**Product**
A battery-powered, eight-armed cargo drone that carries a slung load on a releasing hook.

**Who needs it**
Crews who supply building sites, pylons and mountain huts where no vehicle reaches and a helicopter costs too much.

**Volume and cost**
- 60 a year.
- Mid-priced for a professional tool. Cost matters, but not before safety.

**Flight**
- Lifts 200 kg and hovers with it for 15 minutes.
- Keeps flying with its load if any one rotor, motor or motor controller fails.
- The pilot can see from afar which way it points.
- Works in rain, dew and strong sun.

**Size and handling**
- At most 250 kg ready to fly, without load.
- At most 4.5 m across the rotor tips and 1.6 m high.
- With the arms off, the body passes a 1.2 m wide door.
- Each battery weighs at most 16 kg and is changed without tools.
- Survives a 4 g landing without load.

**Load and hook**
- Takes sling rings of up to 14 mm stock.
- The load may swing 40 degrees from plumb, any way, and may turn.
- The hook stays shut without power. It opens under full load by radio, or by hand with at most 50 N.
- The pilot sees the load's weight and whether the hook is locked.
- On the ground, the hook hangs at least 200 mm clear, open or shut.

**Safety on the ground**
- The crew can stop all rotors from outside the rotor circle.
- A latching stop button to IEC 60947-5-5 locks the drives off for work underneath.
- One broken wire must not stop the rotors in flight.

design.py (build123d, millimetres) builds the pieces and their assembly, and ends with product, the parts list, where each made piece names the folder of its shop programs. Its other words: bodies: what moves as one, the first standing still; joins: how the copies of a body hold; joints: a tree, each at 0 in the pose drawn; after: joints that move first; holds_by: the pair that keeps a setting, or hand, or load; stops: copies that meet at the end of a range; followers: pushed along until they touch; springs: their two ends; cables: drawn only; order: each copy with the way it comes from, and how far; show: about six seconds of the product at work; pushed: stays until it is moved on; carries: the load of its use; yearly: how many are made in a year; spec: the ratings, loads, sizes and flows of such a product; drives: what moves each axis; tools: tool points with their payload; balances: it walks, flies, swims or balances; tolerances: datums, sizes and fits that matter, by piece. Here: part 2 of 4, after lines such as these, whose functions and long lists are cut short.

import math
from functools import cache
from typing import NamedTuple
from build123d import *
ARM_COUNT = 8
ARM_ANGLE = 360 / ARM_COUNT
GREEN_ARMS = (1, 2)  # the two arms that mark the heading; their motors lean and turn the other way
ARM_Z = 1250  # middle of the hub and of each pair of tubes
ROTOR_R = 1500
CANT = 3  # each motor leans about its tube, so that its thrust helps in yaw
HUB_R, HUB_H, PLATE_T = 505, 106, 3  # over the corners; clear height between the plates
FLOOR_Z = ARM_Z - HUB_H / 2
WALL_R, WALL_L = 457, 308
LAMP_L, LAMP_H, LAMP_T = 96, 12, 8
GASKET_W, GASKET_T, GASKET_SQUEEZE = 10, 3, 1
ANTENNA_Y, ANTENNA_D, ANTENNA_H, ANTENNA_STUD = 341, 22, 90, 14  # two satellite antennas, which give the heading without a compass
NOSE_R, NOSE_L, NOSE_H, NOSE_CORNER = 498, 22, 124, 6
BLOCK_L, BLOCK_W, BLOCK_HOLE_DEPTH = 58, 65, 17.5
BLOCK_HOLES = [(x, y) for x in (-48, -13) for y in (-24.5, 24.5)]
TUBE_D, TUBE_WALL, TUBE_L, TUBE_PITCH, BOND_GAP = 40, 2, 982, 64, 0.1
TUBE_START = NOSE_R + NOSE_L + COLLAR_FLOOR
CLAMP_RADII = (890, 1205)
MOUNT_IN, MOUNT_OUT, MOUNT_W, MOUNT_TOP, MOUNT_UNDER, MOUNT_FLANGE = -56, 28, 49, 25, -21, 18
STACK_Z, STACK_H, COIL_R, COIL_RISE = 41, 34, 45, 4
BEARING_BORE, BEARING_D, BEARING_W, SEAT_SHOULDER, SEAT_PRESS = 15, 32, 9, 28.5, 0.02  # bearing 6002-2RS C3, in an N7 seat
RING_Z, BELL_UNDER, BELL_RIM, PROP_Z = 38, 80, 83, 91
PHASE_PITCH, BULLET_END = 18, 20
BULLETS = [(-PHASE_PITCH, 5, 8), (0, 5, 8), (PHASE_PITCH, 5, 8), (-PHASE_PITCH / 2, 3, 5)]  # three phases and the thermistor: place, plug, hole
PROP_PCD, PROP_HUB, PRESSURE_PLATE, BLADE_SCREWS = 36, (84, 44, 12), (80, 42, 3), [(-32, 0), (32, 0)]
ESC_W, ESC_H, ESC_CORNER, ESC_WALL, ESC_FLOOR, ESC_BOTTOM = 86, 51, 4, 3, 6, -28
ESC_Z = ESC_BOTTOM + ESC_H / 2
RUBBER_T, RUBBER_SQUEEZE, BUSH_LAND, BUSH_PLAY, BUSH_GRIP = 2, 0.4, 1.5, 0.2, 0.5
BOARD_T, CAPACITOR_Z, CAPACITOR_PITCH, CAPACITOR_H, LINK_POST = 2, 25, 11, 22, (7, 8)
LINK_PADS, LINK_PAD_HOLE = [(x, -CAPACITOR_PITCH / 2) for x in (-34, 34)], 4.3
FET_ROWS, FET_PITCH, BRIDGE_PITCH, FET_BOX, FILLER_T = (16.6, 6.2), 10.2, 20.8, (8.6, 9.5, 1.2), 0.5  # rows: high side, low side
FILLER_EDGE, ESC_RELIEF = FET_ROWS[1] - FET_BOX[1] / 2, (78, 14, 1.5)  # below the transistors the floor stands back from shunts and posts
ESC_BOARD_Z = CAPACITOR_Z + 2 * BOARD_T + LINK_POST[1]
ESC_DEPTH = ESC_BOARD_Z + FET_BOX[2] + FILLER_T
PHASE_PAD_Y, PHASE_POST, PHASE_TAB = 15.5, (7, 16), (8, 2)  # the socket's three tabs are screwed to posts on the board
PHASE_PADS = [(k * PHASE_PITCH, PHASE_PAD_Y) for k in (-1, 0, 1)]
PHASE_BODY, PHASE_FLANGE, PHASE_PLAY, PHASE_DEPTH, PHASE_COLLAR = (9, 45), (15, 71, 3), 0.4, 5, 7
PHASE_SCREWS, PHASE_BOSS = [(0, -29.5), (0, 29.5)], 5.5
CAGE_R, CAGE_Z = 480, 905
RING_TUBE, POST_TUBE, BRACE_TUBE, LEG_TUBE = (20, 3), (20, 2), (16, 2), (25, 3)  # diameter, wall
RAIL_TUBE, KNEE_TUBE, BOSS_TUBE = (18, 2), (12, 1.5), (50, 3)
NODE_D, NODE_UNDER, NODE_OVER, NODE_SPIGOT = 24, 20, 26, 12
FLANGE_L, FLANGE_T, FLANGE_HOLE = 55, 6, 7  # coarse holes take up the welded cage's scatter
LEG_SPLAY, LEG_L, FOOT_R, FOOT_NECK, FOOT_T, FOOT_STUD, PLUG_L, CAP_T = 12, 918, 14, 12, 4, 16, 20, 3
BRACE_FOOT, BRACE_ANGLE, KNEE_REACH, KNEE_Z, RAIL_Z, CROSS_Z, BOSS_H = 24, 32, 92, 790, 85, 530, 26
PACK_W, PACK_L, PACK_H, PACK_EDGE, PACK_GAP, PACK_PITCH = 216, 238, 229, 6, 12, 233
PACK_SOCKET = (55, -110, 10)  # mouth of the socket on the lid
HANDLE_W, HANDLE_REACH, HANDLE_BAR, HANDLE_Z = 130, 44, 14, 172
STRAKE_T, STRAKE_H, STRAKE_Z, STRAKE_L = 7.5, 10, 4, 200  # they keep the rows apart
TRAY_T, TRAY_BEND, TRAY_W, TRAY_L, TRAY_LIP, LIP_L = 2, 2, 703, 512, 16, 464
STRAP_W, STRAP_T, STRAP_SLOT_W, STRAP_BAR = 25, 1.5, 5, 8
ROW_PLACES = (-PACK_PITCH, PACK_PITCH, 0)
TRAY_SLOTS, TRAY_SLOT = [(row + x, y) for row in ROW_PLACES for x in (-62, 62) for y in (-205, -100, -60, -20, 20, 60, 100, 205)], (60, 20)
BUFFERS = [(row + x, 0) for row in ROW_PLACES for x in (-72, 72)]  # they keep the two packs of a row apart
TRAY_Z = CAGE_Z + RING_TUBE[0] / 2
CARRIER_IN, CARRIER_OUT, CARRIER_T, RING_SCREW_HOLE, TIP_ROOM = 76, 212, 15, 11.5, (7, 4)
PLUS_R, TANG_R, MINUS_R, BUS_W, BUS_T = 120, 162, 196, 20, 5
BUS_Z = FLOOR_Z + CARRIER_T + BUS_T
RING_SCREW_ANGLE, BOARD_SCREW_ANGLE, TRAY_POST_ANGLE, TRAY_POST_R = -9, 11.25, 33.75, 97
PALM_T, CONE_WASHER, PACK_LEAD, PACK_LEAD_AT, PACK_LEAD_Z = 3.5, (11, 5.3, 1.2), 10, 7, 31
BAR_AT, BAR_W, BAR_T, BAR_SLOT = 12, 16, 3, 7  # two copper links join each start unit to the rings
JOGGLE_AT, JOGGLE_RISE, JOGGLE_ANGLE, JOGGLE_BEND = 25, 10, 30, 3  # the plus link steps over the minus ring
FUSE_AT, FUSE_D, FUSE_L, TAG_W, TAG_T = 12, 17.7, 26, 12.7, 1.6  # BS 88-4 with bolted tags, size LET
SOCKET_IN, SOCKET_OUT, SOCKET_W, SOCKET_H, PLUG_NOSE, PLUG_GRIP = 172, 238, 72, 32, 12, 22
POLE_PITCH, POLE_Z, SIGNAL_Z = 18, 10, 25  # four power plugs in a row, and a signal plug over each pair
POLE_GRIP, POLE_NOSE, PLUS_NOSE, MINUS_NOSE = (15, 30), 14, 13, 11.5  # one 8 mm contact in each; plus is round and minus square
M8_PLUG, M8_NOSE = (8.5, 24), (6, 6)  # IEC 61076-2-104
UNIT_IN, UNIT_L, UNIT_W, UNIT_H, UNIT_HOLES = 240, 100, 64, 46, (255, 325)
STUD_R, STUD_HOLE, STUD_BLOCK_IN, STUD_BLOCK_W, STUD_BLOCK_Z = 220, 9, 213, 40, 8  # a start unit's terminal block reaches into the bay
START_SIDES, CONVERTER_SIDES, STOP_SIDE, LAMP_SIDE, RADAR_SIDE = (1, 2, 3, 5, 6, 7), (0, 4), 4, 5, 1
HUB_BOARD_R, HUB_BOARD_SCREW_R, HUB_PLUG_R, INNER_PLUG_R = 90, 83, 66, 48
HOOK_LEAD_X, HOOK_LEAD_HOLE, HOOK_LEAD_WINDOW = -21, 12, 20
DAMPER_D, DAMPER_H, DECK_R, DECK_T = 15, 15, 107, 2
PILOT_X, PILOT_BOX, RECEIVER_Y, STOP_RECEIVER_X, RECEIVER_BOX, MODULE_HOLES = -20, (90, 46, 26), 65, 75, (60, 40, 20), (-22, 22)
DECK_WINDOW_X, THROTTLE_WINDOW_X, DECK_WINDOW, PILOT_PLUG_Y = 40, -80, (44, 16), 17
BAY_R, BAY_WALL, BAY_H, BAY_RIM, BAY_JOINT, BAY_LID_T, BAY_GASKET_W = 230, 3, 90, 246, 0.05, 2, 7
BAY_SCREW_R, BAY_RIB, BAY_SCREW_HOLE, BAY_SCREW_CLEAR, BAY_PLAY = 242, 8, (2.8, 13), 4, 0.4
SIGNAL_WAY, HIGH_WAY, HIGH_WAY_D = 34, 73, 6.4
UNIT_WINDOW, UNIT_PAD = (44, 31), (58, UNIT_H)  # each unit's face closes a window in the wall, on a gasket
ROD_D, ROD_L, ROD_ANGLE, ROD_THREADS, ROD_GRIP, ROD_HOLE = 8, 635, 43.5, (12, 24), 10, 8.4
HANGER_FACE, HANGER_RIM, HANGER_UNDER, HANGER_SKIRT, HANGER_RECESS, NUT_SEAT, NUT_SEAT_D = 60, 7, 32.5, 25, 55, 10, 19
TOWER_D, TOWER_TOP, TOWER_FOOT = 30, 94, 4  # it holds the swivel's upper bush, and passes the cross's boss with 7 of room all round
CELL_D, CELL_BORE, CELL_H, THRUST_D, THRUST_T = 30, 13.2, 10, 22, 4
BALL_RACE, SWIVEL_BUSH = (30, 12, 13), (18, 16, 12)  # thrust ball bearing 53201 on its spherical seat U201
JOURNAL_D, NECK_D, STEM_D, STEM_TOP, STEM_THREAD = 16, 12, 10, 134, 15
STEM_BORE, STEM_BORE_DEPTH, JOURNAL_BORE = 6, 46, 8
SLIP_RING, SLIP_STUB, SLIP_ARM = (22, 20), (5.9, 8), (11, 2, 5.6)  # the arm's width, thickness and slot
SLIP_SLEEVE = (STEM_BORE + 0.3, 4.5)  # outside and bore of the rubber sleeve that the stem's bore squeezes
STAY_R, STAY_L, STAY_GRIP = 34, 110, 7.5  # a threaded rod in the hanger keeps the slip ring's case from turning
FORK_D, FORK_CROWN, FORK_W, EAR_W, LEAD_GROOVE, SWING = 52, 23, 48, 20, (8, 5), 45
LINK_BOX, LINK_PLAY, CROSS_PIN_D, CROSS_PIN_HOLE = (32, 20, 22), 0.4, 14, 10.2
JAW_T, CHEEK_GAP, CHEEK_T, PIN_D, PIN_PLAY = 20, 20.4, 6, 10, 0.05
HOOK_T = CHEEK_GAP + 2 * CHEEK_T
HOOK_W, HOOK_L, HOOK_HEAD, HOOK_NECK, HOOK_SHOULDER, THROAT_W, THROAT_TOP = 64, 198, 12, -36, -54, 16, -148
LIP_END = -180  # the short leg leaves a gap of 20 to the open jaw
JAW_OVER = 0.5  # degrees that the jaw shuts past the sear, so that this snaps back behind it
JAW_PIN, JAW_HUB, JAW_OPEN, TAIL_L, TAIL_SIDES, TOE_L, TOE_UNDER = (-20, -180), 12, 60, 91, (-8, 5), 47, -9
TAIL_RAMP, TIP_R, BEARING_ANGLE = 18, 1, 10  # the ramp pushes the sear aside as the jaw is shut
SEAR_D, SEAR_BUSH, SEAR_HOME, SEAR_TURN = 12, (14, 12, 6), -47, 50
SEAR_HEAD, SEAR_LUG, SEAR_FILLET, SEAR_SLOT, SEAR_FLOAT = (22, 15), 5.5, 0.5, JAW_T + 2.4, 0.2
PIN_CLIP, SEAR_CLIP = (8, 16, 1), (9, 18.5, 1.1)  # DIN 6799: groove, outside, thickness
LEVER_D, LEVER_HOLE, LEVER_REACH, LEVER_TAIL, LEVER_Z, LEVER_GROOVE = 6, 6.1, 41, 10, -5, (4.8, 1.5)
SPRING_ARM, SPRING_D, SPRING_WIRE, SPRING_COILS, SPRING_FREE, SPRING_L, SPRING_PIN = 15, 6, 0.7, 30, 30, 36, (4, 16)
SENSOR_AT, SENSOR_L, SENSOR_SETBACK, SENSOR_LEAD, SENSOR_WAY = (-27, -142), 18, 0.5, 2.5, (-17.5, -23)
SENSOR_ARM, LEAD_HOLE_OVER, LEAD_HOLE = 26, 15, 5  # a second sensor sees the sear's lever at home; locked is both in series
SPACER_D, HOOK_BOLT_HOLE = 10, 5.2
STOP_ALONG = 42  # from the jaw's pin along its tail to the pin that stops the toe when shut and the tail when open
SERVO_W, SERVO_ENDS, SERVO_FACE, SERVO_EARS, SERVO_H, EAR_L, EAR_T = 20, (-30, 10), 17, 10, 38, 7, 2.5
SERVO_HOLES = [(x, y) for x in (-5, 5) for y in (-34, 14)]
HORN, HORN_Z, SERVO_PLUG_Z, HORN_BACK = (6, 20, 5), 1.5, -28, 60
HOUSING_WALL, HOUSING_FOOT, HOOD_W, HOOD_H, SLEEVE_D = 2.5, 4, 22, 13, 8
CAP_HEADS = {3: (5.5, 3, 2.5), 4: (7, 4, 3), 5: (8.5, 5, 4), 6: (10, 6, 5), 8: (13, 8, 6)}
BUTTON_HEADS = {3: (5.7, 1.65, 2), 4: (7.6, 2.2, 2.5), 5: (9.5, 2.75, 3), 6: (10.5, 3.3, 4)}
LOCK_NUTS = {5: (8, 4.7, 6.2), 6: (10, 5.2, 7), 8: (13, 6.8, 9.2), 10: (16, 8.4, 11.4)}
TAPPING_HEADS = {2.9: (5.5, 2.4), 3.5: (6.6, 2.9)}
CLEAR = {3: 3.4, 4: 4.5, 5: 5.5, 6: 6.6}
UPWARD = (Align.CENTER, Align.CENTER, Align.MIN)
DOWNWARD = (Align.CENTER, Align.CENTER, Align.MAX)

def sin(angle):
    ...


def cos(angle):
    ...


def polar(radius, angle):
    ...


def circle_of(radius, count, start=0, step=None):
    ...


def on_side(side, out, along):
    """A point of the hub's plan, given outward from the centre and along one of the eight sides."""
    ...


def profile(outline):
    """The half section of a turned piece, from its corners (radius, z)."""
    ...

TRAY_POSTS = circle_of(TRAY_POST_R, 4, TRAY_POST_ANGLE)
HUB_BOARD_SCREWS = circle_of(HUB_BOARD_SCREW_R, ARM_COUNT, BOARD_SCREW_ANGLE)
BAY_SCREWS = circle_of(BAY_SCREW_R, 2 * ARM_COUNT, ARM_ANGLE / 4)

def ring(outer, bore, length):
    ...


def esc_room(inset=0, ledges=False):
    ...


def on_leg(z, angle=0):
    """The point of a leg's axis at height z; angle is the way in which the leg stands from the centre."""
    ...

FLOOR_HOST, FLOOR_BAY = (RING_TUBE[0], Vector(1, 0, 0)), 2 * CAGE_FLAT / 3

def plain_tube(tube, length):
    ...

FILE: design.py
@cache
def make_cross_boss():
    return plain_tube(BOSS_TUBE, BOSS_H)


NODE_SPIGOT_R = POST_TUBE[0] / 2 - POST_TUBE[1] - 0.15
NODE_OUTLINE = [
    (0, -NODE_UNDER), (NODE_D / 2 - 1.5, -NODE_UNDER), (NODE_D / 2, 1.5 - NODE_UNDER), (NODE_D / 2, NODE_OVER), (NODE_SPIGOT_R, NODE_OVER),
    (NODE_SPIGOT_R, NODE_OVER + NODE_SPIGOT - 1), (NODE_SPIGOT_R - 1, NODE_OVER + NODE_SPIGOT), (0, NODE_OVER + NODE_SPIGOT)]
ROD_WAY = Vector(cos(ROD_ANGLE), 0, sin(ROD_ANGLE))
PLUG_R = LEG_TUBE[0] / 2 - LEG_TUBE[1] - 0.15
PLUG_OUTLINE = [(PLUG_R, 0), (PLUG_R, PLUG_L - 1), (PLUG_R - 1, PLUG_L), (0, PLUG_L)]  # what foot and cap have in the leg
FOOT_OUTLINE = [(0, -FOOT_T), (FOOT_R, -FOOT_T), (FOOT_R, 0), *PLUG_OUTLINE]
CAP_OUTLINE = [(0, -CAP_T), (LEG_TUBE[0] / 2 - 1.5, -CAP_T), (LEG_TUBE[0] / 2, 1.5 - CAP_T), (LEG_TUBE[0] / 2, 0), *PLUG_OUTLINE]


@cache
def make_node():
    with BuildPart() as node:
        revolve(profile(NODE_OUTLINE), Axis.Z)
        with Locations(Plane(ROD_WAY * NUT_SEAT, z_dir=ROD_WAY)):
            Cylinder(NUT_SEAT_D / 2, NODE_D, align=UPWARD, mode=Mode.SUBTRACT)
            Hole(ROD_HOLE / 2, 2 * NODE_D)
    return node.part


@cache
def make_post_flange():
    """About the back of the root block's nose, like the block above it."""
    with BuildPart() as flange:
        with BuildSketch():
            with Locations((-2, 0)):
                RectangleRounded(FLANGE_L, BLOCK_W + 2, 6, align=(Align.MAX, Align.CENTER))
            with Locations((CAGE_R - NOSE_R, 0)):
                Circle(POST_TUBE[0] / 2 + 0.15, mode=Mode.SUBTRACT)
            with Locations(*BLOCK_HOLES):
                Circle(FLANGE_HOLE / 2, mode=Mode.SUBTRACT)
        extrude(amount=FLANGE_T)
    return flange.part


@cache
def make_foot():
    with BuildPart() as foot:
        revolve(profile(FOOT_OUTLINE), Axis.Z)
        Hole(8 / 2)  # M8, for the rubber buffer
    return foot.part


@cache
def make_leg_cap():
    with BuildPart() as cap:
        revolve(profile(CAP_OUTLINE), Axis.Z)
    return cap.part


def channel(plane, width, height):
    """The section of a sheet folded up at both sides."""
    with BuildSketch(plane) as section:
        RectangleRounded(width, 2 * height, TRAY_BEND + TRAY_T, align=(Align.CENTER, Align.MIN))
        with Locations((0, height)):
            RectangleRounded(width - 2 * TRAY_T, 2 * (height - TRAY_T), TRAY_BEND, mode=Mode.SUBTRACT)
            Rectangle(2 * width, 2 * height, align=(Align.CENTER, Align.MIN), mode=Mode.SUBTRACT)
    return section.sketch


@cache
def make_battery_tray():
    """One flat deck with open ends: the packs slide out through the cage's middle openings."""
    with BuildPart() as tray:
        extrude(channel(Plane.XZ, TRAY_W, TRAY_LIP), LIP_L / 2, both=True)
        with BuildSketch():
            RectangleRounded(2 * PACK_PITCH + PACK_W, TRAY_L, 10)
        extrude(amount=TRAY_T)
        with BuildSketch():
            with Locations(*TRAY_SLOTS):
                SlotOverall(*TRAY_SLOT)
            with Locations(*[(row, side * (TRAY_L / 2 - STRAP_BAR - STRAP_SLOT_W / 2)) for row in ROW_PLACES for side in (-1, 1)]):
                SlotOverall(STRAP_W + 2 + STRAP_SLOT_W, STRAP_SLOT_W)
            with Locations((HOOK_LEAD_X, 0)):
                Circle(HOOK_LEAD_HOLE / 2)
            with Locations(*BUFFERS):
                Circle(CLEAR[4] / 2)
        extrude(amount=TRAY_T, mode=Mode.SUBTRACT)
    return tray.part


# ---------------------------------------------------------------- power and avionics


def fuse_ends(radius):
    return [on_side(k + 0.5, radius, along) for k in range(ARM_COUNT) for along in (FUSE_AT, -FUSE_AT)]


def bus_taps(radius):
    """The M5 holes of a bus ring: for the fuses or the arms' sockets, and for the start units' links."""
    if radius == PLUS_R:
        return fuse_ends(radius), [on_side(side, radius, BAR_AT) for side in START_SIDES]
    return circle_of(radius, ARM_COUNT, ARM_ANGLE / 2), [on_side(side, radius, -BAR_AT) for side in START_SIDES]


def bus_fixings(radius):
    return circle_of(radius, 4, RING_SCREW_ANGLE)


TERMINALS = [at for radius in (PLUS_R, MINUS_R) for taps in bus_taps(radius) for at in taps] + fuse_ends(TANG_R)


def bus_ring(radius):
    with BuildPart() as bus:
        Cylinder(radius + BUS_W / 2, BUS_T, align=UPWARD)
        Hole(radius - BUS_W / 2)
        for taps in bus_taps(radius):
            with Locations(*taps):
                Hole(5 / 2)
        with Locations(*bus_fixings(radius)):
            Hole(CLEAR[4] / 2)
    return bus.part


@cache
def make_plus_ring():
    return bus_ring(PLUS_R)


@cache
def make_minus_ring():
    return bus_ring(MINUS_R)


def link_plan(span):
    """A link from a ring's hole at the origin to a start unit's terminal; the slot there takes up the unit's place."""
    with BuildSketch() as plan:
        with Locations((span / 2, 0)):
            RectangleRounded(span + BAR_W, BAR_W, 3)
        Circle(CLEAR[5] / 2, mode=Mode.SUBTRACT)
        with Locations((span, 0)):
            SlotOverall(BAR_SLOT, CLEAR[5], mode=Mode.SUBTRACT)
    return plan.sketch


@cache
def make_minus_link():
    with BuildPart() as link:
        extrude(link_plan(STUD_R - MINUS_R), BAR_T, dir=(0, 0, 1))
    return link.part


@cache
def make_plus_link():
    span, run = STUD_R - PLUS_R, JOGGLE_RISE * cos(JOGGLE_ANGLE) / sin(JOGGLE_ANGLE)
    with BuildPart() as link:
        with BuildSketch(Plane.XZ):
            with BuildLine():
                FilletPolyline((-BAR_W, BAR_T / 2), (JOGGLE_AT, BAR_T / 2), (JOGGLE_AT + run, JOGGLE_RISE + BAR_T / 2), (span + BAR_W, JOGGLE_RISE + BAR_T / 2),
                               radius=JOGGLE_BEND + BAR_T / 2)
                offset(amount=BAR_T / 2)
            make_face()
        extrude(amount=BAR_W, both=True)
        extrude(link_plan(span), JOGGLE_RISE + BAR_T, dir=(0, 0, 1), mode=Mode.INTERSECT)
    return link.part


@cache
def make_bus_carrier():
    with BuildPart() as carrier:
        Cylinder(CARRIER_OUT, CARRIER_T, align=UPWARD)
        Hole(CARRIER_IN)
        with Locations(*TRAY_POSTS):
            Hole(CLEAR[5] / 2)
        with Locations((0, 0, CARRIER_T)):
            with Locations(*bus_fixings(PLUS_R), *bus_fixings(MINUS_R)):
                Hole(4 / 2, RING_SCREW_HOLE)  # M4, blind, so that no live screw nears the plate
            with Locations(*TERMINALS):
                Hole(TIP_ROOM[0] / 2, TIP_ROOM[1])
            with Locations(*HUB_BOARD_SCREWS):
                Hole(3 / 2, 9)  # M3
    return carrier.part


@cache
def make_hub_board():
    with BuildPart() as board:
        Cylinder(HUB_BOARD_R, BOARD_T, align=UPWARD)
        with Locations(*HUB_BOARD_SCREWS):
            Hole(3.2 / 2)
        with Locations((HOOK_LEAD_X, 0)):
            Hole(HOOK_LEAD_WINDOW / 2)
    return board.part


@cache
def make_bus_wall():
    """An eighth of the bay's wall, about an arm's direction. It is screwed down on sealant, which also fills the ways round the leads."""
    half, rim = ARM_ANGLE / 2, BAY_H - BAY_WALL
    outline = [(BAY_R, 0), (BAY_R + BAY_WALL, 0), (BAY_R + BAY_WALL, rim), (BAY_RIM, rim), (BAY_RIM, BAY_H), (BAY_R, BAY_H)]
    top, ribs = BAY_H + GASKET_T - GASKET_SQUEEZE, PolarLocations(BAY_SCREW_R, 2, -half / 2, 2 * half)
    with BuildPart() as wall:
        with BuildSketch():
            with PolarLocations(UNIT_IN - GASKET_T + GASKET_SQUEEZE, 2, -half, 4 * half):
                Rectangle(BAY_RIM - BAY_R, UNIT_PAD[0], align=(Align.MAX, Align.CENTER))
            Circle(BAY_R + 1, mode=Mode.SUBTRACT)
            Polygon((0, 0), *[polar(2 * BAY_R, side * (half - BAY_JOINT / 2)) for side in (-1, 1)], align=None, mode=Mode.INTERSECT)
        extrude(amount=UNIT_PAD[1])
        revolve(profile(outline).rotate(Axis.Z, BAY_JOINT / 2 - half), Axis.Z, ARM_ANGLE - BAY_JOINT)
        with BuildSketch(), ribs:
            Rectangle(BAY_SCREW_R - BAY_R - 1, BAY_RIB, align=(Align.MAX, Align.CENTER))
            Circle(BAY_RIB / 2)
        extrude(amount=BAY_H)
        with ribs:
            Cylinder(BAY_RIB / 2, top, align=UPWARD)  # the lid stops on it
            with Locations((0, 0, top), Rot(180, 0, 0)):
                Hole(BAY_SCREW_HOLE[0] / 2, BAY_SCREW_HOLE[1])
        with Locations((BAY_R, 0, BUS_Z - FLOOR_Z + SOCKET_H / 2)):
            Box(4 * BAY_WALL, SOCKET_W + BAY_PLAY, SOCKET_H + BAY_PLAY, mode=Mode.SUBTRACT)
        for side in (-1, 1):
            with BuildSketch(Plane.YZ.rotated((0, 0, side * half))):
                with Locations((0, UNIT_PAD[1] / 2)):
                    Rectangle(*UNIT_WINDOW)
                with Locations((0, HIGH_WAY)):
                    Circle(HIGH_WAY_D / 2)
            extrude(amount=BAY_RIM, mode=Mode.SUBTRACT)
    return wall.part


@cache
def make_unit_gasket():
    with BuildPart() as gasket:
        with BuildSketch():
            RectangleRounded(*UNIT_PAD, 3)
            Rectangle(*UNIT_WINDOW, mode=Mode.SUBTRACT)
        extrude(amount=GASKET_T)
    return gasket.part


@cache
def make_bus_gasket():
    return ring(2 * (BAY_R + BAY_GASKET_W), 2 * BAY_R, GASKET_T)


@cache
def make_bus_cover():
    with BuildPart() as lid:
        Cylinder(BAY_RIM + 2, BAY_LID_T, align=UPWARD)
        with Locations(*BAY_SCREWS):
            Hole(BAY_SCREW_CLEAR / 2)
    return lid.part


MODULES = [Pos(PILOT_X, 0), Pos(0, -RECEIVER_Y), Pos(0, RECEIVER_Y), Pos(STOP_RECEIVER_X, 0) * Rot(0, 0, 90)]  # flight controller, satellite receiver, radio, stop receiver


@cache
def make_avionics_tray():
    with BuildPart() as tray:
        Cylinder(DECK_R, DECK_T, align=UPWARD)
        with Locations(*TRAY_POSTS):
            Hole(CLEAR[5] / 2)
        with Locations(*MODULES), Locations(*[(x, 0) for x in MODULE_HOLES]):
            Hole(CLEAR[3] / 2)
        with BuildSketch(), Locations((DECK_WINDOW_X, 0), (THROTTLE_WINDOW_X, 0)):
            SlotOverall(*DECK_WINDOW, rotation=90)
        extrude(amount=DECK_T, mode=Mode.SUBTRACT)
    return tray.part


# ---------------------------------------------------------------- hanger and hook

HANGER_TOP = HANGER_FACE * sin(ROD_ANGLE) + HANGER_RIM * cos(ROD_ANGLE)
HANGER_EDGE = (HANGER_FACE * cos(ROD_ANGLE) + HANGER_RIM * sin(ROD_ANGLE), HANGER_FACE * sin(ROD_ANGLE) - HANGER_RIM * cos(ROD_ANGLE))
HANGER_OUTLINE = [
    (SWIVEL_BUSH[0] / 2 + 0.5, HANGER_UNDER), (HANGER_RECESS / 2, HANGER_UNDER), (HANGER_RECESS / 2, HANGER_SKIRT), (HANGER_EDGE[0] - 8, HANGER_SKIRT),
    (HANGER_EDGE[0], HANGER_EDGE[1] - 5), HANGER_EDGE, (HANGER_FACE * cos(ROD_ANGLE) - HANGER_RIM * sin(ROD_ANGLE), HANGER_TOP),
    (TOWER_D / 2 + TOWER_FOOT, HANGER_TOP), (TOWER_D / 2, HANGER_TOP + TOWER_FOOT), (TOWER_D / 2, TOWER_TOP),
    (SWIVEL_BUSH[0] / 2 + 0.5, TOWER_TOP), (SWIVEL_BUSH[0] / 2, TOWER_TOP - 0.5), (SWIVEL_BUSH[0] / 2, HANGER_UNDER + 0.5)]
ROD_WAYS = [Vector(*polar(cos(ROD_ANGLE), (k + 0.5) * ARM_ANGLE), sin(ROD_ANGLE)) for k in range(ARM_COUNT)]
FORK_TOP, FORK_END, FORK_GAP = HANGER_UNDER - 0.5, -EAR_W / 2, LINK_BOX[0] + LINK_PLAY
JOURNAL_R, JOURNAL_TOP, NECK_R = (JOURNAL_D - PIN_PLAY) / 2, TOWER_TOP - 0.5, NECK_D / 2 - 0.02
CELL_TOP = TOWER_TOP + CELL_H
RACE_TOP = CELL_TOP + BALL_RACE[2]
SWIVEL_OUTLINE = [
    (0, FORK_END), (FORK_D / 2, FORK_END), (FORK_D / 2, FORK_TOP - 1), (FORK_D / 2 - 1, FORK_TOP),
    (JOURNAL_R, FORK_TOP), (JOURNAL_R, JOURNAL_TOP - 0.5), (JOURNAL_R - 0.5, JOURNAL_TOP), (NECK_R, JOURNAL_TOP), (NECK_R, RACE_TOP),
    (STEM_D / 2, RACE_TOP), (STEM_D / 2, STEM_TOP - 1), (STEM_D / 2 - 1, STEM_TOP), (0, STEM_TOP)]
CROSS_PIN_R = (CROSS_PIN_D - PIN_PLAY) / 2
CROSS_PIN_OUTLINE = [
    (0, -FORK_W / 2), (CROSS_PIN_R - 0.6, -FORK_W / 2), (CROSS_PIN_R, 0.6 - FORK_W / 2), (CROSS_PIN_R, FORK_W / 2 - 0.6), (CROSS_PIN_R - 0.6, FORK_W / 2), (0, FORK_W / 2)]
PIN_R, CLIP_GROOVE = (PIN_D - PIN_PLAY) / 2, (PIN_CLIP[0], HOOK_T + 0.4, HOOK_T + 1.45)  # groove for DIN 6799 8: diameter, from, to
PIN_OUTLINE = [(0, -2.5), (6.5, -2.5), (7, -2), (7, 0), (PIN_R, 0), (PIN_R, HOOK_T + 3.4), (PIN_R - 0.6, HOOK_T + 4), (0, HOOK_T + 4)]
STOP_GROOVE = (PIN_CLIP[0], *(z + HOUSING_FOOT for z in CLIP_GROOVE[1:]))
STOP_OUTLINE = [(r, z + HOUSING_FOOT if z > 0 else z) for r, z in PIN_OUTLINE]
SEAR_R, SEAR_END = (SEAR_D - PIN_PLAY) / 2, HOOK_T + 3.5
SEAR_GROOVE = (SEAR_CLIP[0], HOOK_T + SEAR_FLOAT, HOOK_T + SEAR_FLOAT + 1.15)  # for DIN 6799 9
SEAR_OUTLINE = [
    (0, -SEAR_HEAD[1]), (SEAR_HEAD[0] / 2 - 0.5, -SEAR_HEAD[1]), (SEAR_HEAD[0] / 2, 0.5 - SEAR_HEAD[1]), (SEAR_HEAD[0] / 2, 0),
    (SEAR_R, 0), (SEAR_R, SEAR_END - 0.6), (SEAR_R - 0.6, SEAR_END), (0, SEAR_END)]
LEVER_OUTLINE = [(0, -LEVER_TAIL), (LEVER_D / 2 - 0.5, -LEVER_TAIL), (LEVER_D / 2, 0.5 - LEVER_TAIL), (LEVER_D / 2, LEVER_REACH - 1), (LEVER_D / 2 - 1, LEVER_REACH), (0, LEVER_REACH)]
TAIL_TIP = Vector(TAIL_SIDES[1] - TIP_R, TAIL_L - TIP_R / math.tan(math.radians(45 - TAIL_RAMP / 2)))  # centre of its rounding
SEAR_AT = tuple(Vector(JAW_PIN) + TAIL_TIP + Vector(polar(TIP_R + SEAR_D / 2, BEARING_ANGLE)))[:2]
LEVER_HOME = SEAR_TURN / 2
LEVER_WAY = Vector(polar(1, LEVER_HOME - SEAR_HOME))  # in the sear's own frame
SPRING_FOOT = tuple(Vector(SEAR_AT) + Vector(polar(SPRING_ARM, LEVER_HOME)) + Vector(0, (LEVER_D + SPRING_D * sin(LEVER_HOME)) / 2 / cos(LEVER_HOME)))[:2]
SENSORS = [SENSOR_AT, tuple(Vector(SEAR_AT) + Vector(polar(SENSOR_ARM, LEVER_HOME)))[:2]]  # the jaw's, the sear's
LEAD_HOLE_AT = (SEAR_AT[0], SEAR_AT[1] + LEAD_HOLE_OVER)
SPRING_PIN_AT = (SPRING_FOOT[0], SPRING_FOOT[1] + SPRING_L + SPRING_PIN[0] / 2)
STOP_BESIDE = TAIL_SIDES[1] + PIN_R
JAW_STOP = (JAW_PIN[0] + STOP_BESIDE * cos(JAW_OPEN) + STOP_ALONG * sin(JAW_OPEN), JAW_PIN[1] - STOP_BESIDE * sin(JAW_OPEN) + STOP_ALONG * cos(JAW_OPEN))
HOOK_BOLTS = [(-22, -59), (22, -59)]
TOE_TOP = (JAW_STOP[1] - JAW_PIN[1]) * cos(JAW_OVER) - (JAW_STOP[0] - JAW_PIN[0]) * sin(JAW_OVER) - PIN_R


@cache
def make_hanger_rod():
    with BuildPart() as rod:
        Cylinder(ROD_D / 2, ROD_L, align=UPWARD)
    return rod.part


@cache
def make_hanger():
    with BuildPart() as hanger:
        revolve(profile(HANGER_OUTLINE), Axis.Z)
        with Locations(*[Plane(way * HANGER_FACE, z_dir=way) for way in ROD_WAYS]):
            Hole(ROD_D / 2, ROD_GRIP + 4)  # M8
        with Locations((0, STAY_R, HANGER_TOP)):
            Hole(5 / 2, STAY_GRIP + 4)  # M5
    return hanger.part


@cache
def make_swivel():
    """It turns without end. The hook's lead runs down its hollow stem and out through a groove under the crown."""
    with BuildPart() as swivel:
        revolve(profile(SWIVEL_OUTLINE), Axis.Z)
        split(bisect_by=Plane.XY.offset(FORK_CROWN))
        with BuildSketch(Plane.YZ.offset(FORK_GAP / 2), Plane.YZ.offset(-FORK_W / 2)):
            Circle(EAR_W / 2)
            Rectangle(EAR_W, FORK_CROWN, align=(Align.CENTER, Align.MIN))
            Circle(CROSS_PIN_D / 2, mode=Mode.SUBTRACT)
        extrude(amount=(FORK_W - FORK_GAP) / 2)
        Hole(STEM_BORE / 2)
        Cylinder(JOURNAL_BORE / 2, STEM_TOP - STEM_BORE_DEPTH, align=UPWARD, mode=Mode.SUBTRACT)
        with Locations((0, 0, STEM_TOP - STEM_BORE_DEPTH)):
            Cone(JOURNAL_BORE / 2, 0, 0.3 * JOURNAL_BORE, align=UPWARD, mode=Mode.SUBTRACT)  # the drill's point
        with BuildSketch(Plane.XY.offset(FORK_CROWN)), Locations((0, FORK_D / 2)):
            SlotCenterToCenter(FORK_D, LEAD_GROOVE[0], 90)
        extrude(amount=LEAD_GROOVE[1], mode=Mode.SUBTRACT)
    return swivel.part


@cache
def make_thrust_washer():
    """The nut clamps it on the swivel's shoulder; it rests on the thrust bearing."""
    return ring(THRUST_D, STEM_D + 0.2, THRUST_T)


@cache
def make_cross_link():
    """The block of a universal joint: the cross pin lies along x, the hook's pin along y."""
    with BuildPart() as link:
        Box(*LINK_BOX)
        Cylinder(CROSS_PIN_D / 2, LINK_BOX[0], rotation=(0, 90, 0), mode=Mode.SUBTRACT)
        Cylinder(PIN_D / 2, LINK_BOX[1], rotation=(90, 0, 0), mode=Mode.SUBTRACT)
    return link.part


@cache
def make_cross_pin():
    """The hook's pin passes through it, so that it can't work out."""
    with BuildPart() as pin:
        revolve(profile(CROSS_PIN_OUTLINE), Axis.Z)
        Cylinder(CROSS_PIN_HOLE / 2, 2 * CROSS_PIN_D, rotation=(0, 90, 0), mode=Mode.SUBTRACT)
    return pin.part


def headed_pin(outline, groove, start, end):
    with BuildPart() as pin:
        revolve(profile(outline), Axis.Z)
        with BuildSketch(Plane.XY.offset(start)):
            Circle(PIN_D)
            Circle(groove / 2, mode=Mode.SUBTRACT)
        extrude(amount=end - start, mode=Mode.SUBTRACT)
    return pin.part


@cache
def make_hook_pin():
    return headed_pin(PIN_OUTLINE, *CLIP_GROOVE)


@cache
def make_stop_pin():
    """It takes the blow of a jaw that is let go under load, and passes on through the foot of the servo's housing."""
    return headed_pin(STOP_OUTLINE, *STOP_GROOVE)


@cache
def make_cheek():
    with BuildPart() as cheek:
        with BuildSketch() as outline:
            Circle(HOOK_HEAD)
            Polygon((-HOOK_HEAD, 0), (-HOOK_HEAD, HOOK_NECK), (-HOOK_W / 2, HOOK_SHOULDER), (-HOOK_W / 2, -HOOK_L), (0, -HOOK_L),
                    (0, LIP_END), (HOOK_W / 2, LIP_END), (HOOK_W / 2, HOOK_SHOULDER), (HOOK_HEAD, HOOK_NECK), (HOOK_HEAD, 0), align=None)
            with Locations((0, -HOOK_L)):
                SlotOverall(2 * (HOOK_L + THROAT_TOP), THROAT_W, rotation=90, mode=Mode.SUBTRACT)
            fillet(outline.vertices().filter_by(lambda v: v.Y < -5 and abs(v.Y - THROAT_TOP) > THROAT_W), 7)
        extrude(amount=CHEEK_T)
        with Locations((0, 0), JAW_PIN, JAW_STOP):
            Hole(PIN_D / 2)
        with Locations(SEAR_AT):
            Hole(SEAR_BUSH[0] / 2)
        with Locations(*HOOK_BOLTS):
            Hole(HOOK_BOLT_HOLE / 2)
        with Locations(SPRING_PIN_AT):
            Hole(SPRING_PIN[0] / 2)
        with Locations(*SENSORS):
            Hole(5 / 2)  # M5 x 0.5
        with Locations(LEAD_HOLE_AT):
            Hole(LEAD_HOLE / 2)
    return cheek.part


@cache
def make_jaw():
    """The toe crosses the throat and carries the sling; the tail's tip stands against the sear, and pushes through its centre."""
    back, front = TAIL_SIDES
    heel = (back, TAIL_L - (front - back) * math.tan(math.radians(TAIL_RAMP)))
    with BuildPart() as jaw:
        with BuildSketch() as outline:
            Polygon((-JAW_HUB, -JAW_HUB), (JAW_HUB, -JAW_HUB), (TOE_L, TOE_UNDER + 8), (TOE_L, TOE_TOP), (front, TOE_TOP),
                    (front, TAIL_L), heel, (-JAW_HUB, JAW_HUB), align=None)
            fillet(outline.vertices().sort_by_distance((-JAW_HUB, -JAW_HUB))[0], JAW_HUB)
            fillet(outline.vertices().sort_by_distance((front, TOE_TOP))[0], 4.5)
            fillet(outline.vertices().filter_by(lambda v: v.X > TOE_L - 1 or v.Y > heel[1] - 1), TIP_R)
            Circle(PIN_D / 2, mode=Mode.SUBTRACT)
        extrude(amount=JAW_T / 2, both=True)
    return jaw.part

@cache
def make_sear():
    """A greased half moon. The servo's horn pushes the lug on its head open, or from its other side home.

    In flight the horn is parked between, where the jaw's ramp or a hand can turn the sear without power."""
    groove, start, end = SEAR_GROOVE
    with BuildPart() as sear:
        revolve(profile(SEAR_OUTLINE), Axis.Z)
        with BuildSketch(Plane.XZ):
            with Locations((0, HOOK_T / 2)):
                RectangleRounded(SEAR_D, SEAR_SLOT, SEAR_FILLET, align=(Align.MIN, Align.CENTER))
        extrude(amount=SEAR_D, both=True, mode=Mode.SUBTRACT)
        with BuildSketch(Plane.XY.offset(start)):
            Circle(SEAR_D)
            Circle(groove / 2, mode=Mode.SUBTRACT)
        extrude(amount=end - start, mode=Mode.SUBTRACT)
        with BuildSketch(Plane.XY.offset(-SEAR_HEAD[1])):
            with PolarLocations(HORN[0] / 2, 2, 0, 2 * HORN_BACK):
                Rectangle(SEAR_HEAD[0], 2 * SEAR_HEAD[0], align=(Align.MAX, Align.CENTER))
        extrude(amount=SEAR_LUG, mode=Mode.SUBTRACT)
        with Locations(Plane((0, 0, LEVER_Z), z_dir=LEVER_WAY)):
            Hole(LEVER_HOLE / 2)
    return sear.part


@cache
def make_release_lever():
    """It lies across the sear's head; a finger presses it down with 35 N at most, and it ends inside the cheek's outline. The return spring hooks into its groove."""
    root, width = LEVER_GROOVE
    with BuildPart() as lever:
        revolve(profile(LEVER_OUTLINE), Axis.Z)
        with BuildSketch(Plane.XY.offset(SPRING_ARM)):
            Circle(LEVER_D)
            Circle(root / 2, mode=Mode.SUBTRACT)
        extrude(amount=width / 2, both=True, mode=Mode.SUBTRACT)
    return lever.part


@cache
def make_sear_spring():
    return ring(SPRING_D, SPRING_D - 2 * SPRING_WIRE, SPRING_L)


@cache
def make_hook_spacer():
    return ring(SPACER_D, HOOK_BOLT_HOLE, CHEEK_GAP)


@cache
def make_foot_sleeve():
    """It carries a cheek bolt's force through the plastic foot of the servo's housing."""
    return ring(SLEEVE_D, HOOK_BOLT_HOLE, HOUSING_FOOT)


@cache
def make_servo_housing():
    """Its foot lies on the rear cheek at z = 0. A hood covers the spring, and its window stops the lever at both ends."""
    length, middle = SERVO_ENDS[1] - SERVO_ENDS[0], (SEAR_AT[0], SEAR_AT[1] + sum(SERVO_ENDS) / 2)
    ears, deep = SERVO_FACE + SERVO_EARS + EAR_T, SERVO_FACE + SERVO_H + 0.5
    channel_w, channel_l = SPRING_D + 2, SPRING_PIN_AT[1] - SEAR_AT[1] + SPRING_D
    with BuildPart() as housing:
        with BuildSketch() as foot:
            Polygon((-29, -52), (-29, -134), (13, -134), (13, -176), (31, -176), (31, -52), align=None)
            fillet(foot.vertices(), 5)
        extrude(amount=HOUSING_FOOT, dir=(0, 0, -1))
        with BuildSketch(), Locations(middle):
            RectangleRounded(SERVO_W + 3 + 2 * HOUSING_WALL, length + 2 * (EAR_L + 1 + HOUSING_WALL), 3)
        extrude(amount=-deep - HOUSING_WALL)
        fillet(housing.edges().group_by(Axis.Z)[0], 2)
        with BuildSketch():
            with Locations(SEAR_AT):
                RectangleRounded(HOOD_W, 40, 3, align=(Align.MIN, Align.CENTER))
            with Locations((SPRING_FOOT[0], SEAR_AT[1])):
                RectangleRounded(channel_w + 2 * HOUSING_WALL, channel_l + HOUSING_WALL, 3, align=(Align.CENTER, Align.MIN))
        extrude(amount=-HOOD_H)
        with Locations(middle):
            Box(SERVO_W + 3, length + 2 * (EAR_L + 1), ears, align=DOWNWARD, mode=Mode.SUBTRACT)
            Box(SERVO_W + 0.8, length + 0.8, deep, align=DOWNWARD, mode=Mode.SUBTRACT)
        with BuildSketch():
            with Locations((SEAR_AT[0] - LEVER_D / 2 / sin(LEVER_HOME), SEAR_AT[1])):
                Polygon((0, 0), polar(2 * LEVER_REACH, -LEVER_HOME), polar(2 * LEVER_REACH, LEVER_HOME), align=None)
            with Locations((SPRING_FOOT[0], SEAR_AT[1])):
                Rectangle(channel_w, channel_l, align=(Align.CENTER, Align.MIN))
        extrude(amount=HOUSING_WALL - HOOD_H, mode=Mode.SUBTRACT)
        with Locations((*SEAR_AT, -ears)), Locations(*SERVO_HOLES):
            Hole(2.3 / 2, 10)
        with Locations(Plane((*middle, SERVO_PLUG_Z - SERVO_FACE), z_dir=(0, 1, 0))):
            Cylinder(M8_PLUG[0] / 2 + 0.3, length, align=UPWARD, mode=Mode.SUBTRACT)
        with Locations((SENSOR_WAY[0], middle[1])):
            Box(SENSOR_LEAD + 1, length, SENSOR_LEAD - SENSOR_WAY[1], align=(Align.CENTER, Align.MAX, Align.MAX), mode=Mode.SUBTRACT)
        with Locations(*HOOK_BOLTS):
            Hole(SLEEVE_D / 2 + 0.3)
        with Locations(JAW_STOP):
            Hole(PIN_D / 2 + 0.3)
    return housing.part


# ---------------------------------------------------------------- bought parts


@cache
def make_cap_screw(d, length):
    head, high, key = CAP_HEADS[d]
    with BuildPart() as screw:
        Cylinder(d / 2, length, align=DOWNWARD)
        Cylinder(head / 2, high, align=UPWARD)
        with BuildSketch(Plane.XY.offset(high)):
            RegularPolygon(key / 2, 6, major_radius=False)
        extrude(amount=-0.55 * high, mode=Mode.SUBTRACT)
    return screw.part


@cache
def make_button_screw(d, length):
    head, high, key = BUTTON_HEADS[d]
    with BuildPart() as screw:
        revolve(profile([(0, -length), (d / 2, -length), (d / 2, 0), (head / 2, 0), (0.45 * head, 0.4 * high), (0.62 * key, high), (0, high)]), Axis.Z)
        with BuildSketch(Plane.XY.offset(high)):
            RegularPolygon(key / 2, 6, major_radius=False)
        extrude(amount=-0.6 * high, mode=Mode.SUBTRACT)
    return screw.part


@cache
def make_tapping_screw(d, length):
    head, high = TAPPING_HEADS[d]
    with BuildPart() as screw:
        revolve(profile([(0, -length), (d / 2, 0.8 * d - length), (d / 2, 0), (head / 2, 0), (head / 2, 0.6 * high), (head / 3, high), (0, high)]), Axis.Z)
    return screw.part


@cache
def make_link_screw():
    """Its spring washer is captive."""
    with BuildPart() as screw:
        with Locations((0, 0, 1)):
            add(make_button_screw(4, 8))
        Cylinder(9 / 2, 1, align=UPWARD)
    return screw.part


@cache
def make_dowel(size):
    d, length = size
    with BuildPart() as dowel:
        Cylinder(d / 2, length, align=UPWARD)
        chamfer(dowel.edges().filter_by(GeomType.CIRCLE), d / 10)
    return dowel.part


@cache
def make_nut(d, flats, high, collar=0):
    with BuildPart() as nut:
        with BuildSketch():
            RegularPolygon(flats / 2, 6, major_radius=False)
        extrude(amount=high)
        if collar:
            Cylinder(0.45 * flats, collar, align=UPWARD)
        Hole(d / 2)
    return nut.part


def make_lock_nut(d):
    return make_nut(d, *LOCK_NUTS[d])


@cache
def make_washer(size):
    return ring(*size)


@cache
def make_bush(size):
    return ring(*size)


@cache
def make_e_clip(size):
    groove, outside, thick = size
    with BuildPart() as clip:
        with BuildSketch():
            Circle(outside / 2)
            Circle(groove / 2, mode=Mode.SUBTRACT)
            Rectangle(outside, groove - 1, align=(Align.MIN, Align.CENTER), mode=Mode.SUBTRACT)
        extrude(amount=thick)
    return clip.part


@cache
def make_inner_ring():
    return ring(20.4, BEARING_BORE, BEARING_W)


@cache
def make_outer_ring():
    return ring(BEARING_D, 21, BEARING_W)


@cache
def make_gap_filler():
    """It beds each of the twelve transistors, whose cooling faces lie toward the housing's floor, and the copper between them."""
    with BuildPart() as filler:
        extrude(esc_room(ledges=True), ESC_DEPTH - ESC_BOARD_Z, dir=(0, 0, 1))
        split(bisect_by=Plane.XZ.offset(-FILLER_EDGE), keep=Keep.BOTTOM)
        with Locations(*[(0, y) for y in FET_ROWS]), GridLocations(BRIDGE_PITCH, 0, 3, 1), GridLocations(FET_PITCH, 0, 2, 1):
            Box(*FET_BOX, align=UPWARD, mode=Mode.SUBTRACT)
    return filler.part


@cache
def make_phase_socket():
    """Two bosses of its flange stop on the housing at z = 0, and set the seal's squeeze. The motor's bullets float on their leads."""
    seal, (*flange, thick), (tab_w, tab_t) = RUBBER_T - RUBBER_SQUEEZE, PHASE_FLANGE, PHASE_TAB
    with BuildPart() as socket:
        with BuildSketch(Plane.XY.offset(seal)):
            RectangleRounded(*flange, 3)
        extrude(amount=thick)
        with BuildSketch(Plane.XY.offset(seal)):
            SlotOverall(PHASE_BODY[1], PHASE_BODY[0], rotation=90)
        extrude(amount=-seal - PHASE_DEPTH)
        with BuildSketch(Plane.YZ), Locations(*[(x, y - ESC_H / 2) for x, y in PHASE_PADS]):
            Circle(tab_w / 2)
            Rectangle(tab_w, ESC_H / 2 - PHASE_PAD_Y, align=(Align.CENTER, Align.MIN))
            Circle(CLEAR[4] / 2, mode=Mode.SUBTRACT)
        extrude(amount=tab_t)
        with Locations(*PHASE_SCREWS):
            Cylinder(PHASE_BOSS / 2, seal, align=UPWARD)
            Hole(CLEAR[3] / 2)
        for y, bullet, _ in BULLETS:
            with Locations((0, y)):
                Cylinder(bullet / 2 + 1.5, PHASE_COLLAR, align=UPWARD)
            with Locations((0, y, PHASE_COLLAR)):
                Hole(bullet / 2, ESC_BOTTOM + ESC_H + PHASE_COLLAR - BULLET_END + 1)
    return socket.part


@cache
def make_link_post():
    across, high = LINK_POST
    with BuildPart() as post:
        Cylinder(across / 2, high, align=UPWARD)
        Cylinder(LINK_PAD_HOLE / 2 - 0.05, BOARD_T, align=DOWNWARD)
        with Locations((0, 0, high)):
            Hole(4 / 2, high - 1)
    return post.part


@cache
def make_phase_post():
    """It is soldered with the board's other parts."""
    across, high = PHASE_POST
    with BuildPart() as post:
        Cylinder(across / 2, high, align=UPWARD)
        with Locations((0, 0, high)):
            Hole(4 / 2, high / 2)
    return post.part


@cache
def make_foot_buffer():
    with BuildPart() as buffer:
        with Locations((0, 0, -FOOT_T)):
            Cylinder(FOOT_R, FOOT_NECK + FOOT_R - FOOT_T, align=DOWNWARD)
            fillet(buffer.edges().sort_by(Axis.Z)[0], FOOT_R - 0.1)
            Cylinder(8 / 2, FOOT_STUD, align=UPWARD)
    return buffer.part


@cache
def make_lamp():
    with BuildPart() as lamp:
        Box(LAMP_L + 12, LAMP_H + 8, LAMP_T, align=DOWNWARD)
        with BuildSketch():
            SlotOverall(LAMP_L - 0.6, LAMP_H - 0.6)
        extrude(amount=PLATE_T + 0.5)
    return lamp.part


@cache
def make_antenna():
    with BuildPart() as antenna:
        Cylinder(ANTENNA_D / 2, ANTENNA_H, align=UPWARD)
        fillet(antenna.edges().sort_by(Axis.Z)[-1], 6)
        Cylinder(6, ANTENNA_STUD, align=DOWNWARD)
    return antenna.part


@cache
def make_battery():
    """It stands on z = 0, half the gap between two packs in front of y = 0."""
    x, y, z = PACK_SOCKET
    with BuildPart() as pack:
        with Locations((0, -(PACK_GAP + PACK_L) / 2)):
            Box(PACK_W, PACK_L, PACK_H, align=UPWARD)
        fillet(pack.edges(), PACK_EDGE)
        with Locations((0, -(PACK_GAP + PACK_L) / 2, STRAKE_Z)):
            Box(PACK_W + 2 * STRAKE_T, STRAKE_L, STRAKE_H, align=UPWARD)
        with BuildSketch(Plane.XY.offset(HANDLE_Z)), Locations((0, -PACK_GAP / 2 - PACK_L)):
            RectangleRounded(HANDLE_W, 2 * HANDLE_REACH, HANDLE_BAR + 4)
            RectangleRounded(HANDLE_W - 2 * HANDLE_BAR, 2 * (HANDLE_REACH - HANDLE_BAR), 4, mode=Mode.SUBTRACT)
        extrude(amount=HANDLE_BAR / 2, both=True)
        with Locations((x, y, PACK_H + z)):
            Box(44, 26, 2 * z, align=(Align.CENTER, Align.MIN, Align.CENTER))
            Box(34, PLUG_NOSE, 14, align=(Align.CENTER, Align.MIN, Align.CENTER), mode=Mode.SUBTRACT)
    return pack.part


@cache
def make_pack_buffer():
    with BuildPart() as buffer:
        Cylinder(PACK_GAP / 2, 20, align=UPWARD)
        fillet(buffer.edges().sort_by(Axis.Z)[-1], 3)
        Cylinder(4 / 2, 7, align=UPWARD, mode=Mode.SUBTRACT)
    return buffer.part


@cache
def make_battery_plug():
    """Its nose points to -z, its leads leave the grip along +z. Their contacts latch into it once they are through the hub's grommet."""
    with BuildPart() as plug:
        Box(34, 14, PLUG_NOSE, align=DOWNWARD)
        with BuildSketch():
            RectangleRounded(36, 16, 3)
        extrude(amount=PLUG_GRIP)
    return plug.part


def pole_nose(plus):
    """The section of an arm's power plug; neither pole enters the other's socket."""
    with BuildSketch() as nose:
        Circle(PLUS_NOSE / 2) if plus else RectangleRounded(MINUS_NOSE, MINUS_NOSE, 2)
    return nose.sketch


@cache
def make_pole_plug(plus):
    """It passes through collar and tube beside the other leads, so that a controller comes off with them."""
    with BuildPart() as plug:
        extrude(pole_nose(plus), POLE_NOSE, dir=(0, 0, -1))
        Cylinder(POLE_GRIP[0] / 2, POLE_GRIP[1], align=UPWARD)
        chamfer(plug.edges().sort_by(Axis.Z)[-1], 1.5)
    return plug.part


MOTOR_PLUGS = (POLE_PITCH, -POLE_PITCH)  # along an arm's socket: the upper motor's, the lower one's
PLUS_POLES, MINUS_POLES = ([(y + side * POLE_PITCH / 2, POLE_Z) for y in MOTOR_PLUGS] for side in (-1, 1))
SIGNAL_POLES = [(y, SIGNAL_Z) for y in MOTOR_PLUGS]


@cache
def make_strap():
    """Webbing over both packs of a row, with a sewn loop round the bar at each end of the tray."""
    inside, top = PACK_GAP / 2 + PACK_L, TRAY_T + PACK_H
    with BuildPart() as strap:
        with BuildSketch(Plane.YZ):
            with Locations((0, top - 150)):
                RectangleRounded(2 * (inside + STRAP_T), 300 + 2 * STRAP_T, PACK_EDGE + STRAP_T)
                RectangleRounded(2 * inside, 300, PACK_EDGE, mode=Mode.SUBTRACT)
            Rectangle(2 * TRAY_L, 300, align=(Align.CENTER, Align.MAX), mode=Mode.SUBTRACT)
            for side in (-1, 1):
                with Locations((side * (TRAY_L / 2 + STRAP_T + inside) / 2, TRAY_T / 2)):
                    Rectangle(TRAY_L / 2 + STRAP_T - inside, TRAY_T + 2 * STRAP_T)
                    Rectangle(TRAY_L / 2 - STRAP_T - inside, TRAY_T, mode=Mode.SUBTRACT)
        extrude(amount=STRAP_W / 2, both=True)
        with Locations((0, -150, top)):
            Box(STRAP_W + 8, 40, 10, align=UPWARD)  # cam buckle
    return strap.part


@cache
def make_arm_socket():
    """Along x from the hub's centre: it lies on the minus ring, and has a tang for the fuse of each of its two motors."""
    with BuildPart() as socket:
        with Locations((SOCKET_IN, 0)):
            Box(SOCKET_OUT - SOCKET_IN, SOCKET_W, SOCKET_H, align=(Align.MIN, Align.CENTER, Align.MIN))
        with Locations((MINUS_R, 0, SOCKET_H)):
            CounterBoreHole(5.3 / 2, CONE_WASHER[0] / 2 + 1.5, SOCKET_H - PALM_T)
        with Locations((TANG_R, -FUSE_AT), (TANG_R, FUSE_AT)):
            with Locations((-TAG_W / 2, 0)):
                Box(SOCKET_IN - TANG_R + TAG_W / 2 + 4, TAG_W, BUS_T, align=(Align.MIN, Align.CENTER, Align.MAX))
            Hole(5 / 2)  # M5
        with BuildSketch(Plane.YZ.offset(SOCKET_OUT)):
            for plus, poles in ((True, PLUS_POLES), (False, MINUS_POLES)):
                with Locations(*poles):
                    add(pole_nose(plus))
        extrude(amount=-POLE_NOSE, mode=Mode.SUBTRACT)
        with Locations(Plane.YZ.offset(SOCKET_OUT)), Locations(*SIGNAL_POLES):
            Hole(M8_NOSE[0] / 2, M8_NOSE[1])
    return socket.part


@cache
def make_fuse():
    span = TANG_R - PLUS_R
    with BuildPart() as fuse:
        Box(span + TAG_W, TAG_W, TAG_T, align=UPWARD)
        with Locations((0, 0, FUSE_D / 2 + 0.3)):
            Cylinder(FUSE_D / 2, FUSE_L, rotation=(0, 90, 0))
        with GridLocations(span, 0, 2, 1):
            Hole(CLEAR[5] / 2)
    return fuse.part


@cache
def make_finned_unit():
    """The case of a converter or of a start unit, along x from the hub's centre."""
    with BuildPart() as unit:
        with Locations((UNIT_IN + UNIT_L / 2, 0)):
            Box(UNIT_L, UNIT_W, UNIT_H, align=UPWARD)
            with Locations((0, 0, UNIT_H)), GridLocations(0, 7.5, 1, 9):
                Box(UNIT_L, 2.5, 8, align=UPWARD)
        with Locations(*[(x, 0) for x in UNIT_HOLES]):
            Cylinder(4 / 2, 10, align=UPWARD, mode=Mode.SUBTRACT)
    return unit.part


STUDS = [(STUD_R, BAR_AT, CARRIER_T + BUS_T + JOGGLE_RISE), (STUD_R, -BAR_AT, CARRIER_T + BUS_T)]  # plus, minus


@cache
def make_start_unit():
    """Four screws free it: two on its terminals and two from below. Its plus terminal stands a step higher than the minus."""
    with BuildPart() as unit:
        add(make_finned_unit())
        for _, y, top in STUDS:
            with Locations((STUD_BLOCK_IN, math.copysign(STUD_BLOCK_W / 4, y), STUD_BLOCK_Z)):
                Box(UNIT_IN - STUD_BLOCK_IN, STUD_BLOCK_W / 2, top - STUD_BLOCK_Z, align=(Align.MIN, Align.CENTER, Align.MIN))
        with Locations(*STUDS):
            Cylinder(5 / 2, STUD_HOLE, align=DOWNWARD, mode=Mode.SUBTRACT)  # M5
    return unit.part


@cache
def make_module(box, holes=MODULE_HOLES, thread=3):
    with BuildPart() as module:
        with BuildSketch():
            RectangleRounded(*box[:2], 4)
        extrude(amount=box[2])
        with Locations(*[(x, 0) for x in holes]):
            Cylinder(thread / 2, 9, align=UPWARD, mode=Mode.SUBTRACT)
    return module.part


@cache
def make_damper():
    with BuildPart() as damper:
        Cylinder(DAMPER_D / 2, DAMPER_H, align=UPWARD)
        Cylinder(5 / 2, 8, align=DOWNWARD)
        with Locations((0, 0, DAMPER_H)):
            Hole(5 / 2, 7.5)
    return damper.part


@cache
def make_grommet(hole, sheet=PLATE_T, wall=2.5):
    r, lip = hole / 2, hole / 2 + min(1.5, hole / 12)
    with BuildPart() as grommet:
        revolve(profile([(r - wall, -2), (lip - 1, -2), (lip, 0), (r, 0), (r, sheet), (lip, sheet), (lip - 1, sheet + 2), (r - wall, sheet + 2)]), Axis.Z)
    return grommet.part


@cache
def make_stop_button():
    with BuildPart() as button:
        revolve(profile([(0, -30), (9, -30), (9, -14), (11, -14), (11, 0), (15, 0), (15, 6), (9, 6), (9, 14), (20, 14), (20, 19), (13, 24), (0, 25)]), Axis.Z)
    return button.part


@cache
def make_load_cell():
    return ring(CELL_D, CELL_BORE, CELL_H)


@cache
def make_bearing_seat():
    """The seat and the housing washer of the thrust bearing, with its balls and cage."""
    outer, bore, high = BALL_RACE
    return ring(outer, bore + 1, high - 2.7)


@cache
def make_bearing_race():
    return ring(*BALL_RACE[:2], 2.7)


@cache
def make_slip_ring_case():
    """It rides on the swivel's stem alone; its slotted arm floats round the stay."""
    wide, thick, slot = SLIP_ARM
    with BuildPart() as case:
        with BuildSketch():
            SlotCenterPoint((0, STAY_R / 2), (0, STAY_R + 1), wide)
            with Locations((0, STAY_R)):
                SlotCenterToCenter(2, slot, 90, mode=Mode.SUBTRACT)
        extrude(amount=thick)
        Cylinder(SLIP_RING[0] / 2, SLIP_RING[1], align=UPWARD)
        Cylinder(SLIP_STUB[0] / 2 + 0.1, SLIP_STUB[1], align=UPWARD, mode=Mode.SUBTRACT)
    return case.part


@cache
def make_slip_ring_rotor():
    with BuildPart() as rotor:
        Cylinder(SLIP_STUB[0] / 2, SLIP_STUB[1], align=UPWARD)
        Cylinder(SLIP_SLEEVE[1] / 2, SLIP_STUB[1], align=DOWNWARD)
    return rotor.part


@cache
def make_slip_ring_sleeve():
    return ring(*SLIP_SLEEVE, SLIP_STUB[1])


@cache
def make_stay():
    with BuildPart() as stay:
        Cylinder(5 / 2, STAY_L, align=DOWNWARD)
    return stay.part


@cache
def make_lock_sensor():
    with BuildPart() as sensor:
        Cylinder(5 / 2, SENSOR_L, align=UPWARD)
    return sensor.part


@cache
def make_signal_plug():
    with BuildPart() as plug:
        Cylinder(M8_PLUG[0] / 2, M8_PLUG[1], align=UPWARD)
        Cylinder(M8_NOSE[0] / 2, M8_NOSE[1], align=DOWNWARD)
    return plug.part


@cache
def make_servo_case():
    """Its output leaves the face z = 0 along +z. Its lead plugs in from outside the housing."""
    length = SERVO_ENDS[1] - SERVO_ENDS[0]
    with BuildPart() as case:
        with Locations((0, sum(SERVO_ENDS) / 2)):
            Box(SERVO_W, length, SERVO_H, align=DOWNWARD)
            with Locations((0, 0, -SERVO_EARS)):
                Box(SERVO_W, length + 2 * EAR_L, EAR_T, align=DOWNWARD)
        with Locations(*SERVO_HOLES):
            Hole(3.2 / 2)
        Hole(6.1 / 2, 5)
        with Locations(Plane((0, SERVO_ENDS[1], SERVO_PLUG_Z), z_dir=(0, 1, 0))):
            Hole(M8_NOSE[0] / 2, M8_NOSE[1])
    return case.part


@cache
def make_servo_output():
    with BuildPart() as output:
        with Locations((0, 0, HORN_Z)):
            Cylinder(6 / 2, HORN_Z + 5, align=DOWNWARD)
            Box(*HORN, align=UPWARD)
    return output.part


# ---------------------------------------------------------------- where the copies stand


def facing(origin, z, x=None):
    return Location(Plane(origin=origin, x_dir=x, z_dir=z))


def each(places, *local):
    return [place * one for place in places for one in local]


def over(points, z, turn=Location()):
    return [Pos(x, y, z) * turn for x, y in points]


FLIP = Rot(180, 0, 0)
OUTWARD = facing((0, 0, 0), (1, 0, 0), (0, 1, 0))  # lays a piece's z along x, and its y upright
CORNERS = [Rot(0, 0, (k + 0.5) * ARM_ANGLE) for k in range(ARM_COUNT)]
SIDES = [Rot(0, 0, k * ARM_ANGLE) for k in range(ARM_COUNT)]
SQUARE_SIDES, LEG_SIDES = SIDES[0::2], SIDES[1::2]
ARMS = each(CORNERS, Pos(0, 0, ARM_Z))
BLOCKS = each(ARMS, Pos(NOSE_R, 0, 0))
UPPER, LOWER = Pos(0, 0, TUBE_PITCH / 2), Pos(0, 0, -TUBE_PITCH / 2)
LEANS = [-1 if k in GREEN_ARMS else 1 for k in range(ARM_COUNT)]
TUBES = each(each(ARMS, UPPER, LOWER), Pos(TUBE_START, 0, 0) * OUTWARD)
COLLARS = each(each(BLOCKS, UPPER, LOWER * FLIP), Pos(NOSE_L, 0, 0) * OUTWARD)
CLAMPS = each(each(ARMS, *[Pos(r, 0, 0) * OUTWARD for r in CLAMP_RADII]), Location(), Rot(0, 180, 0))
PODS = [arm * Pos(ROTOR_R, 0, 0) * tier for arm, lean in zip(ARMS, LEANS) for tier in (UPPER * Rot(-lean * CANT, 0, 0), LOWER * Rot(180 + lean * CANT, 0, 0))]
PROPS = each(PODS, Pos(0, 0, PROP_Z + PROP_HUB[2] / 2) * Rot(0, 0, 90))
HOUSINGS = each(PODS, Pos(MOUNT_OUT, 0, ESC_Z) * OUTWARD)
ESC_BOARDS = each(HOUSINGS, Pos(0, 0, ESC_BOARD_Z) * Rot(0, 180, 0))
CAPACITOR_BOARDS = each(ESC_BOARDS, Pos(0, 0, BOARD_T + LINK_POST[1]))
PHASE_SOCKETS = each(PODS, Pos(COIL_R, 0, ESC_BOTTOM + ESC_H))
WALLS = each(SIDES, Pos(WALL_R, 0, ARM_Z) * OUTWARD)
LEGS = each(LEG_SIDES, Pos(on_leg(FOOT_R)) * Rot(0, -LEG_SPLAY, 0) * Pos(0, 0, FOOT_NECK))
NODES = each(CORNERS, Pos(CAGE_R, 0, CAGE_Z))
ROWS = [Pos(x, 0, TRAY_Z) for x in ROW_PLACES]
PACKS = each(ROWS, Pos(0, 0, TRAY_T), Pos(0, 0, TRAY_T) * Rot(0, 0, 180))
CROSS_TUBES = [Pos(0, k * FLOOR_BAY / 2, 0) for k in (-1, 1)]
STARTS, CONVERTERS = ([SIDES[k] * Pos(0, 0, FLOOR_Z) for k in sides] for sides in (START_SIDES, CONVERTER_SIDES))
PLUS_LINKS, MINUS_LINKS = (each([SIDES[k] for k in START_SIDES], Pos(*tap, BUS_Z)) for tap in ((PLUS_R, BAR_AT), (MINUS_R, -BAR_AT)))
SOCKETS = each(CORNERS, Pos(0, 0, BUS_Z))
PALMS = (each(SOCKETS, Pos(MINUS_R, 0, PALM_T)) + over(fuse_ends(PLUS_R) + fuse_ends(TANG_R), BUS_Z + TAG_T)
         + each(PLUS_LINKS + MINUS_LINKS + each(STARTS, *[Pos(*stud) for stud in STUDS]), Pos(0, 0, BAR_T)))
ARM_PLUGS = {"Plus plug": PLUS_POLES, "Minus plug": MINUS_POLES, "Signal plug": SIGNAL_POLES}
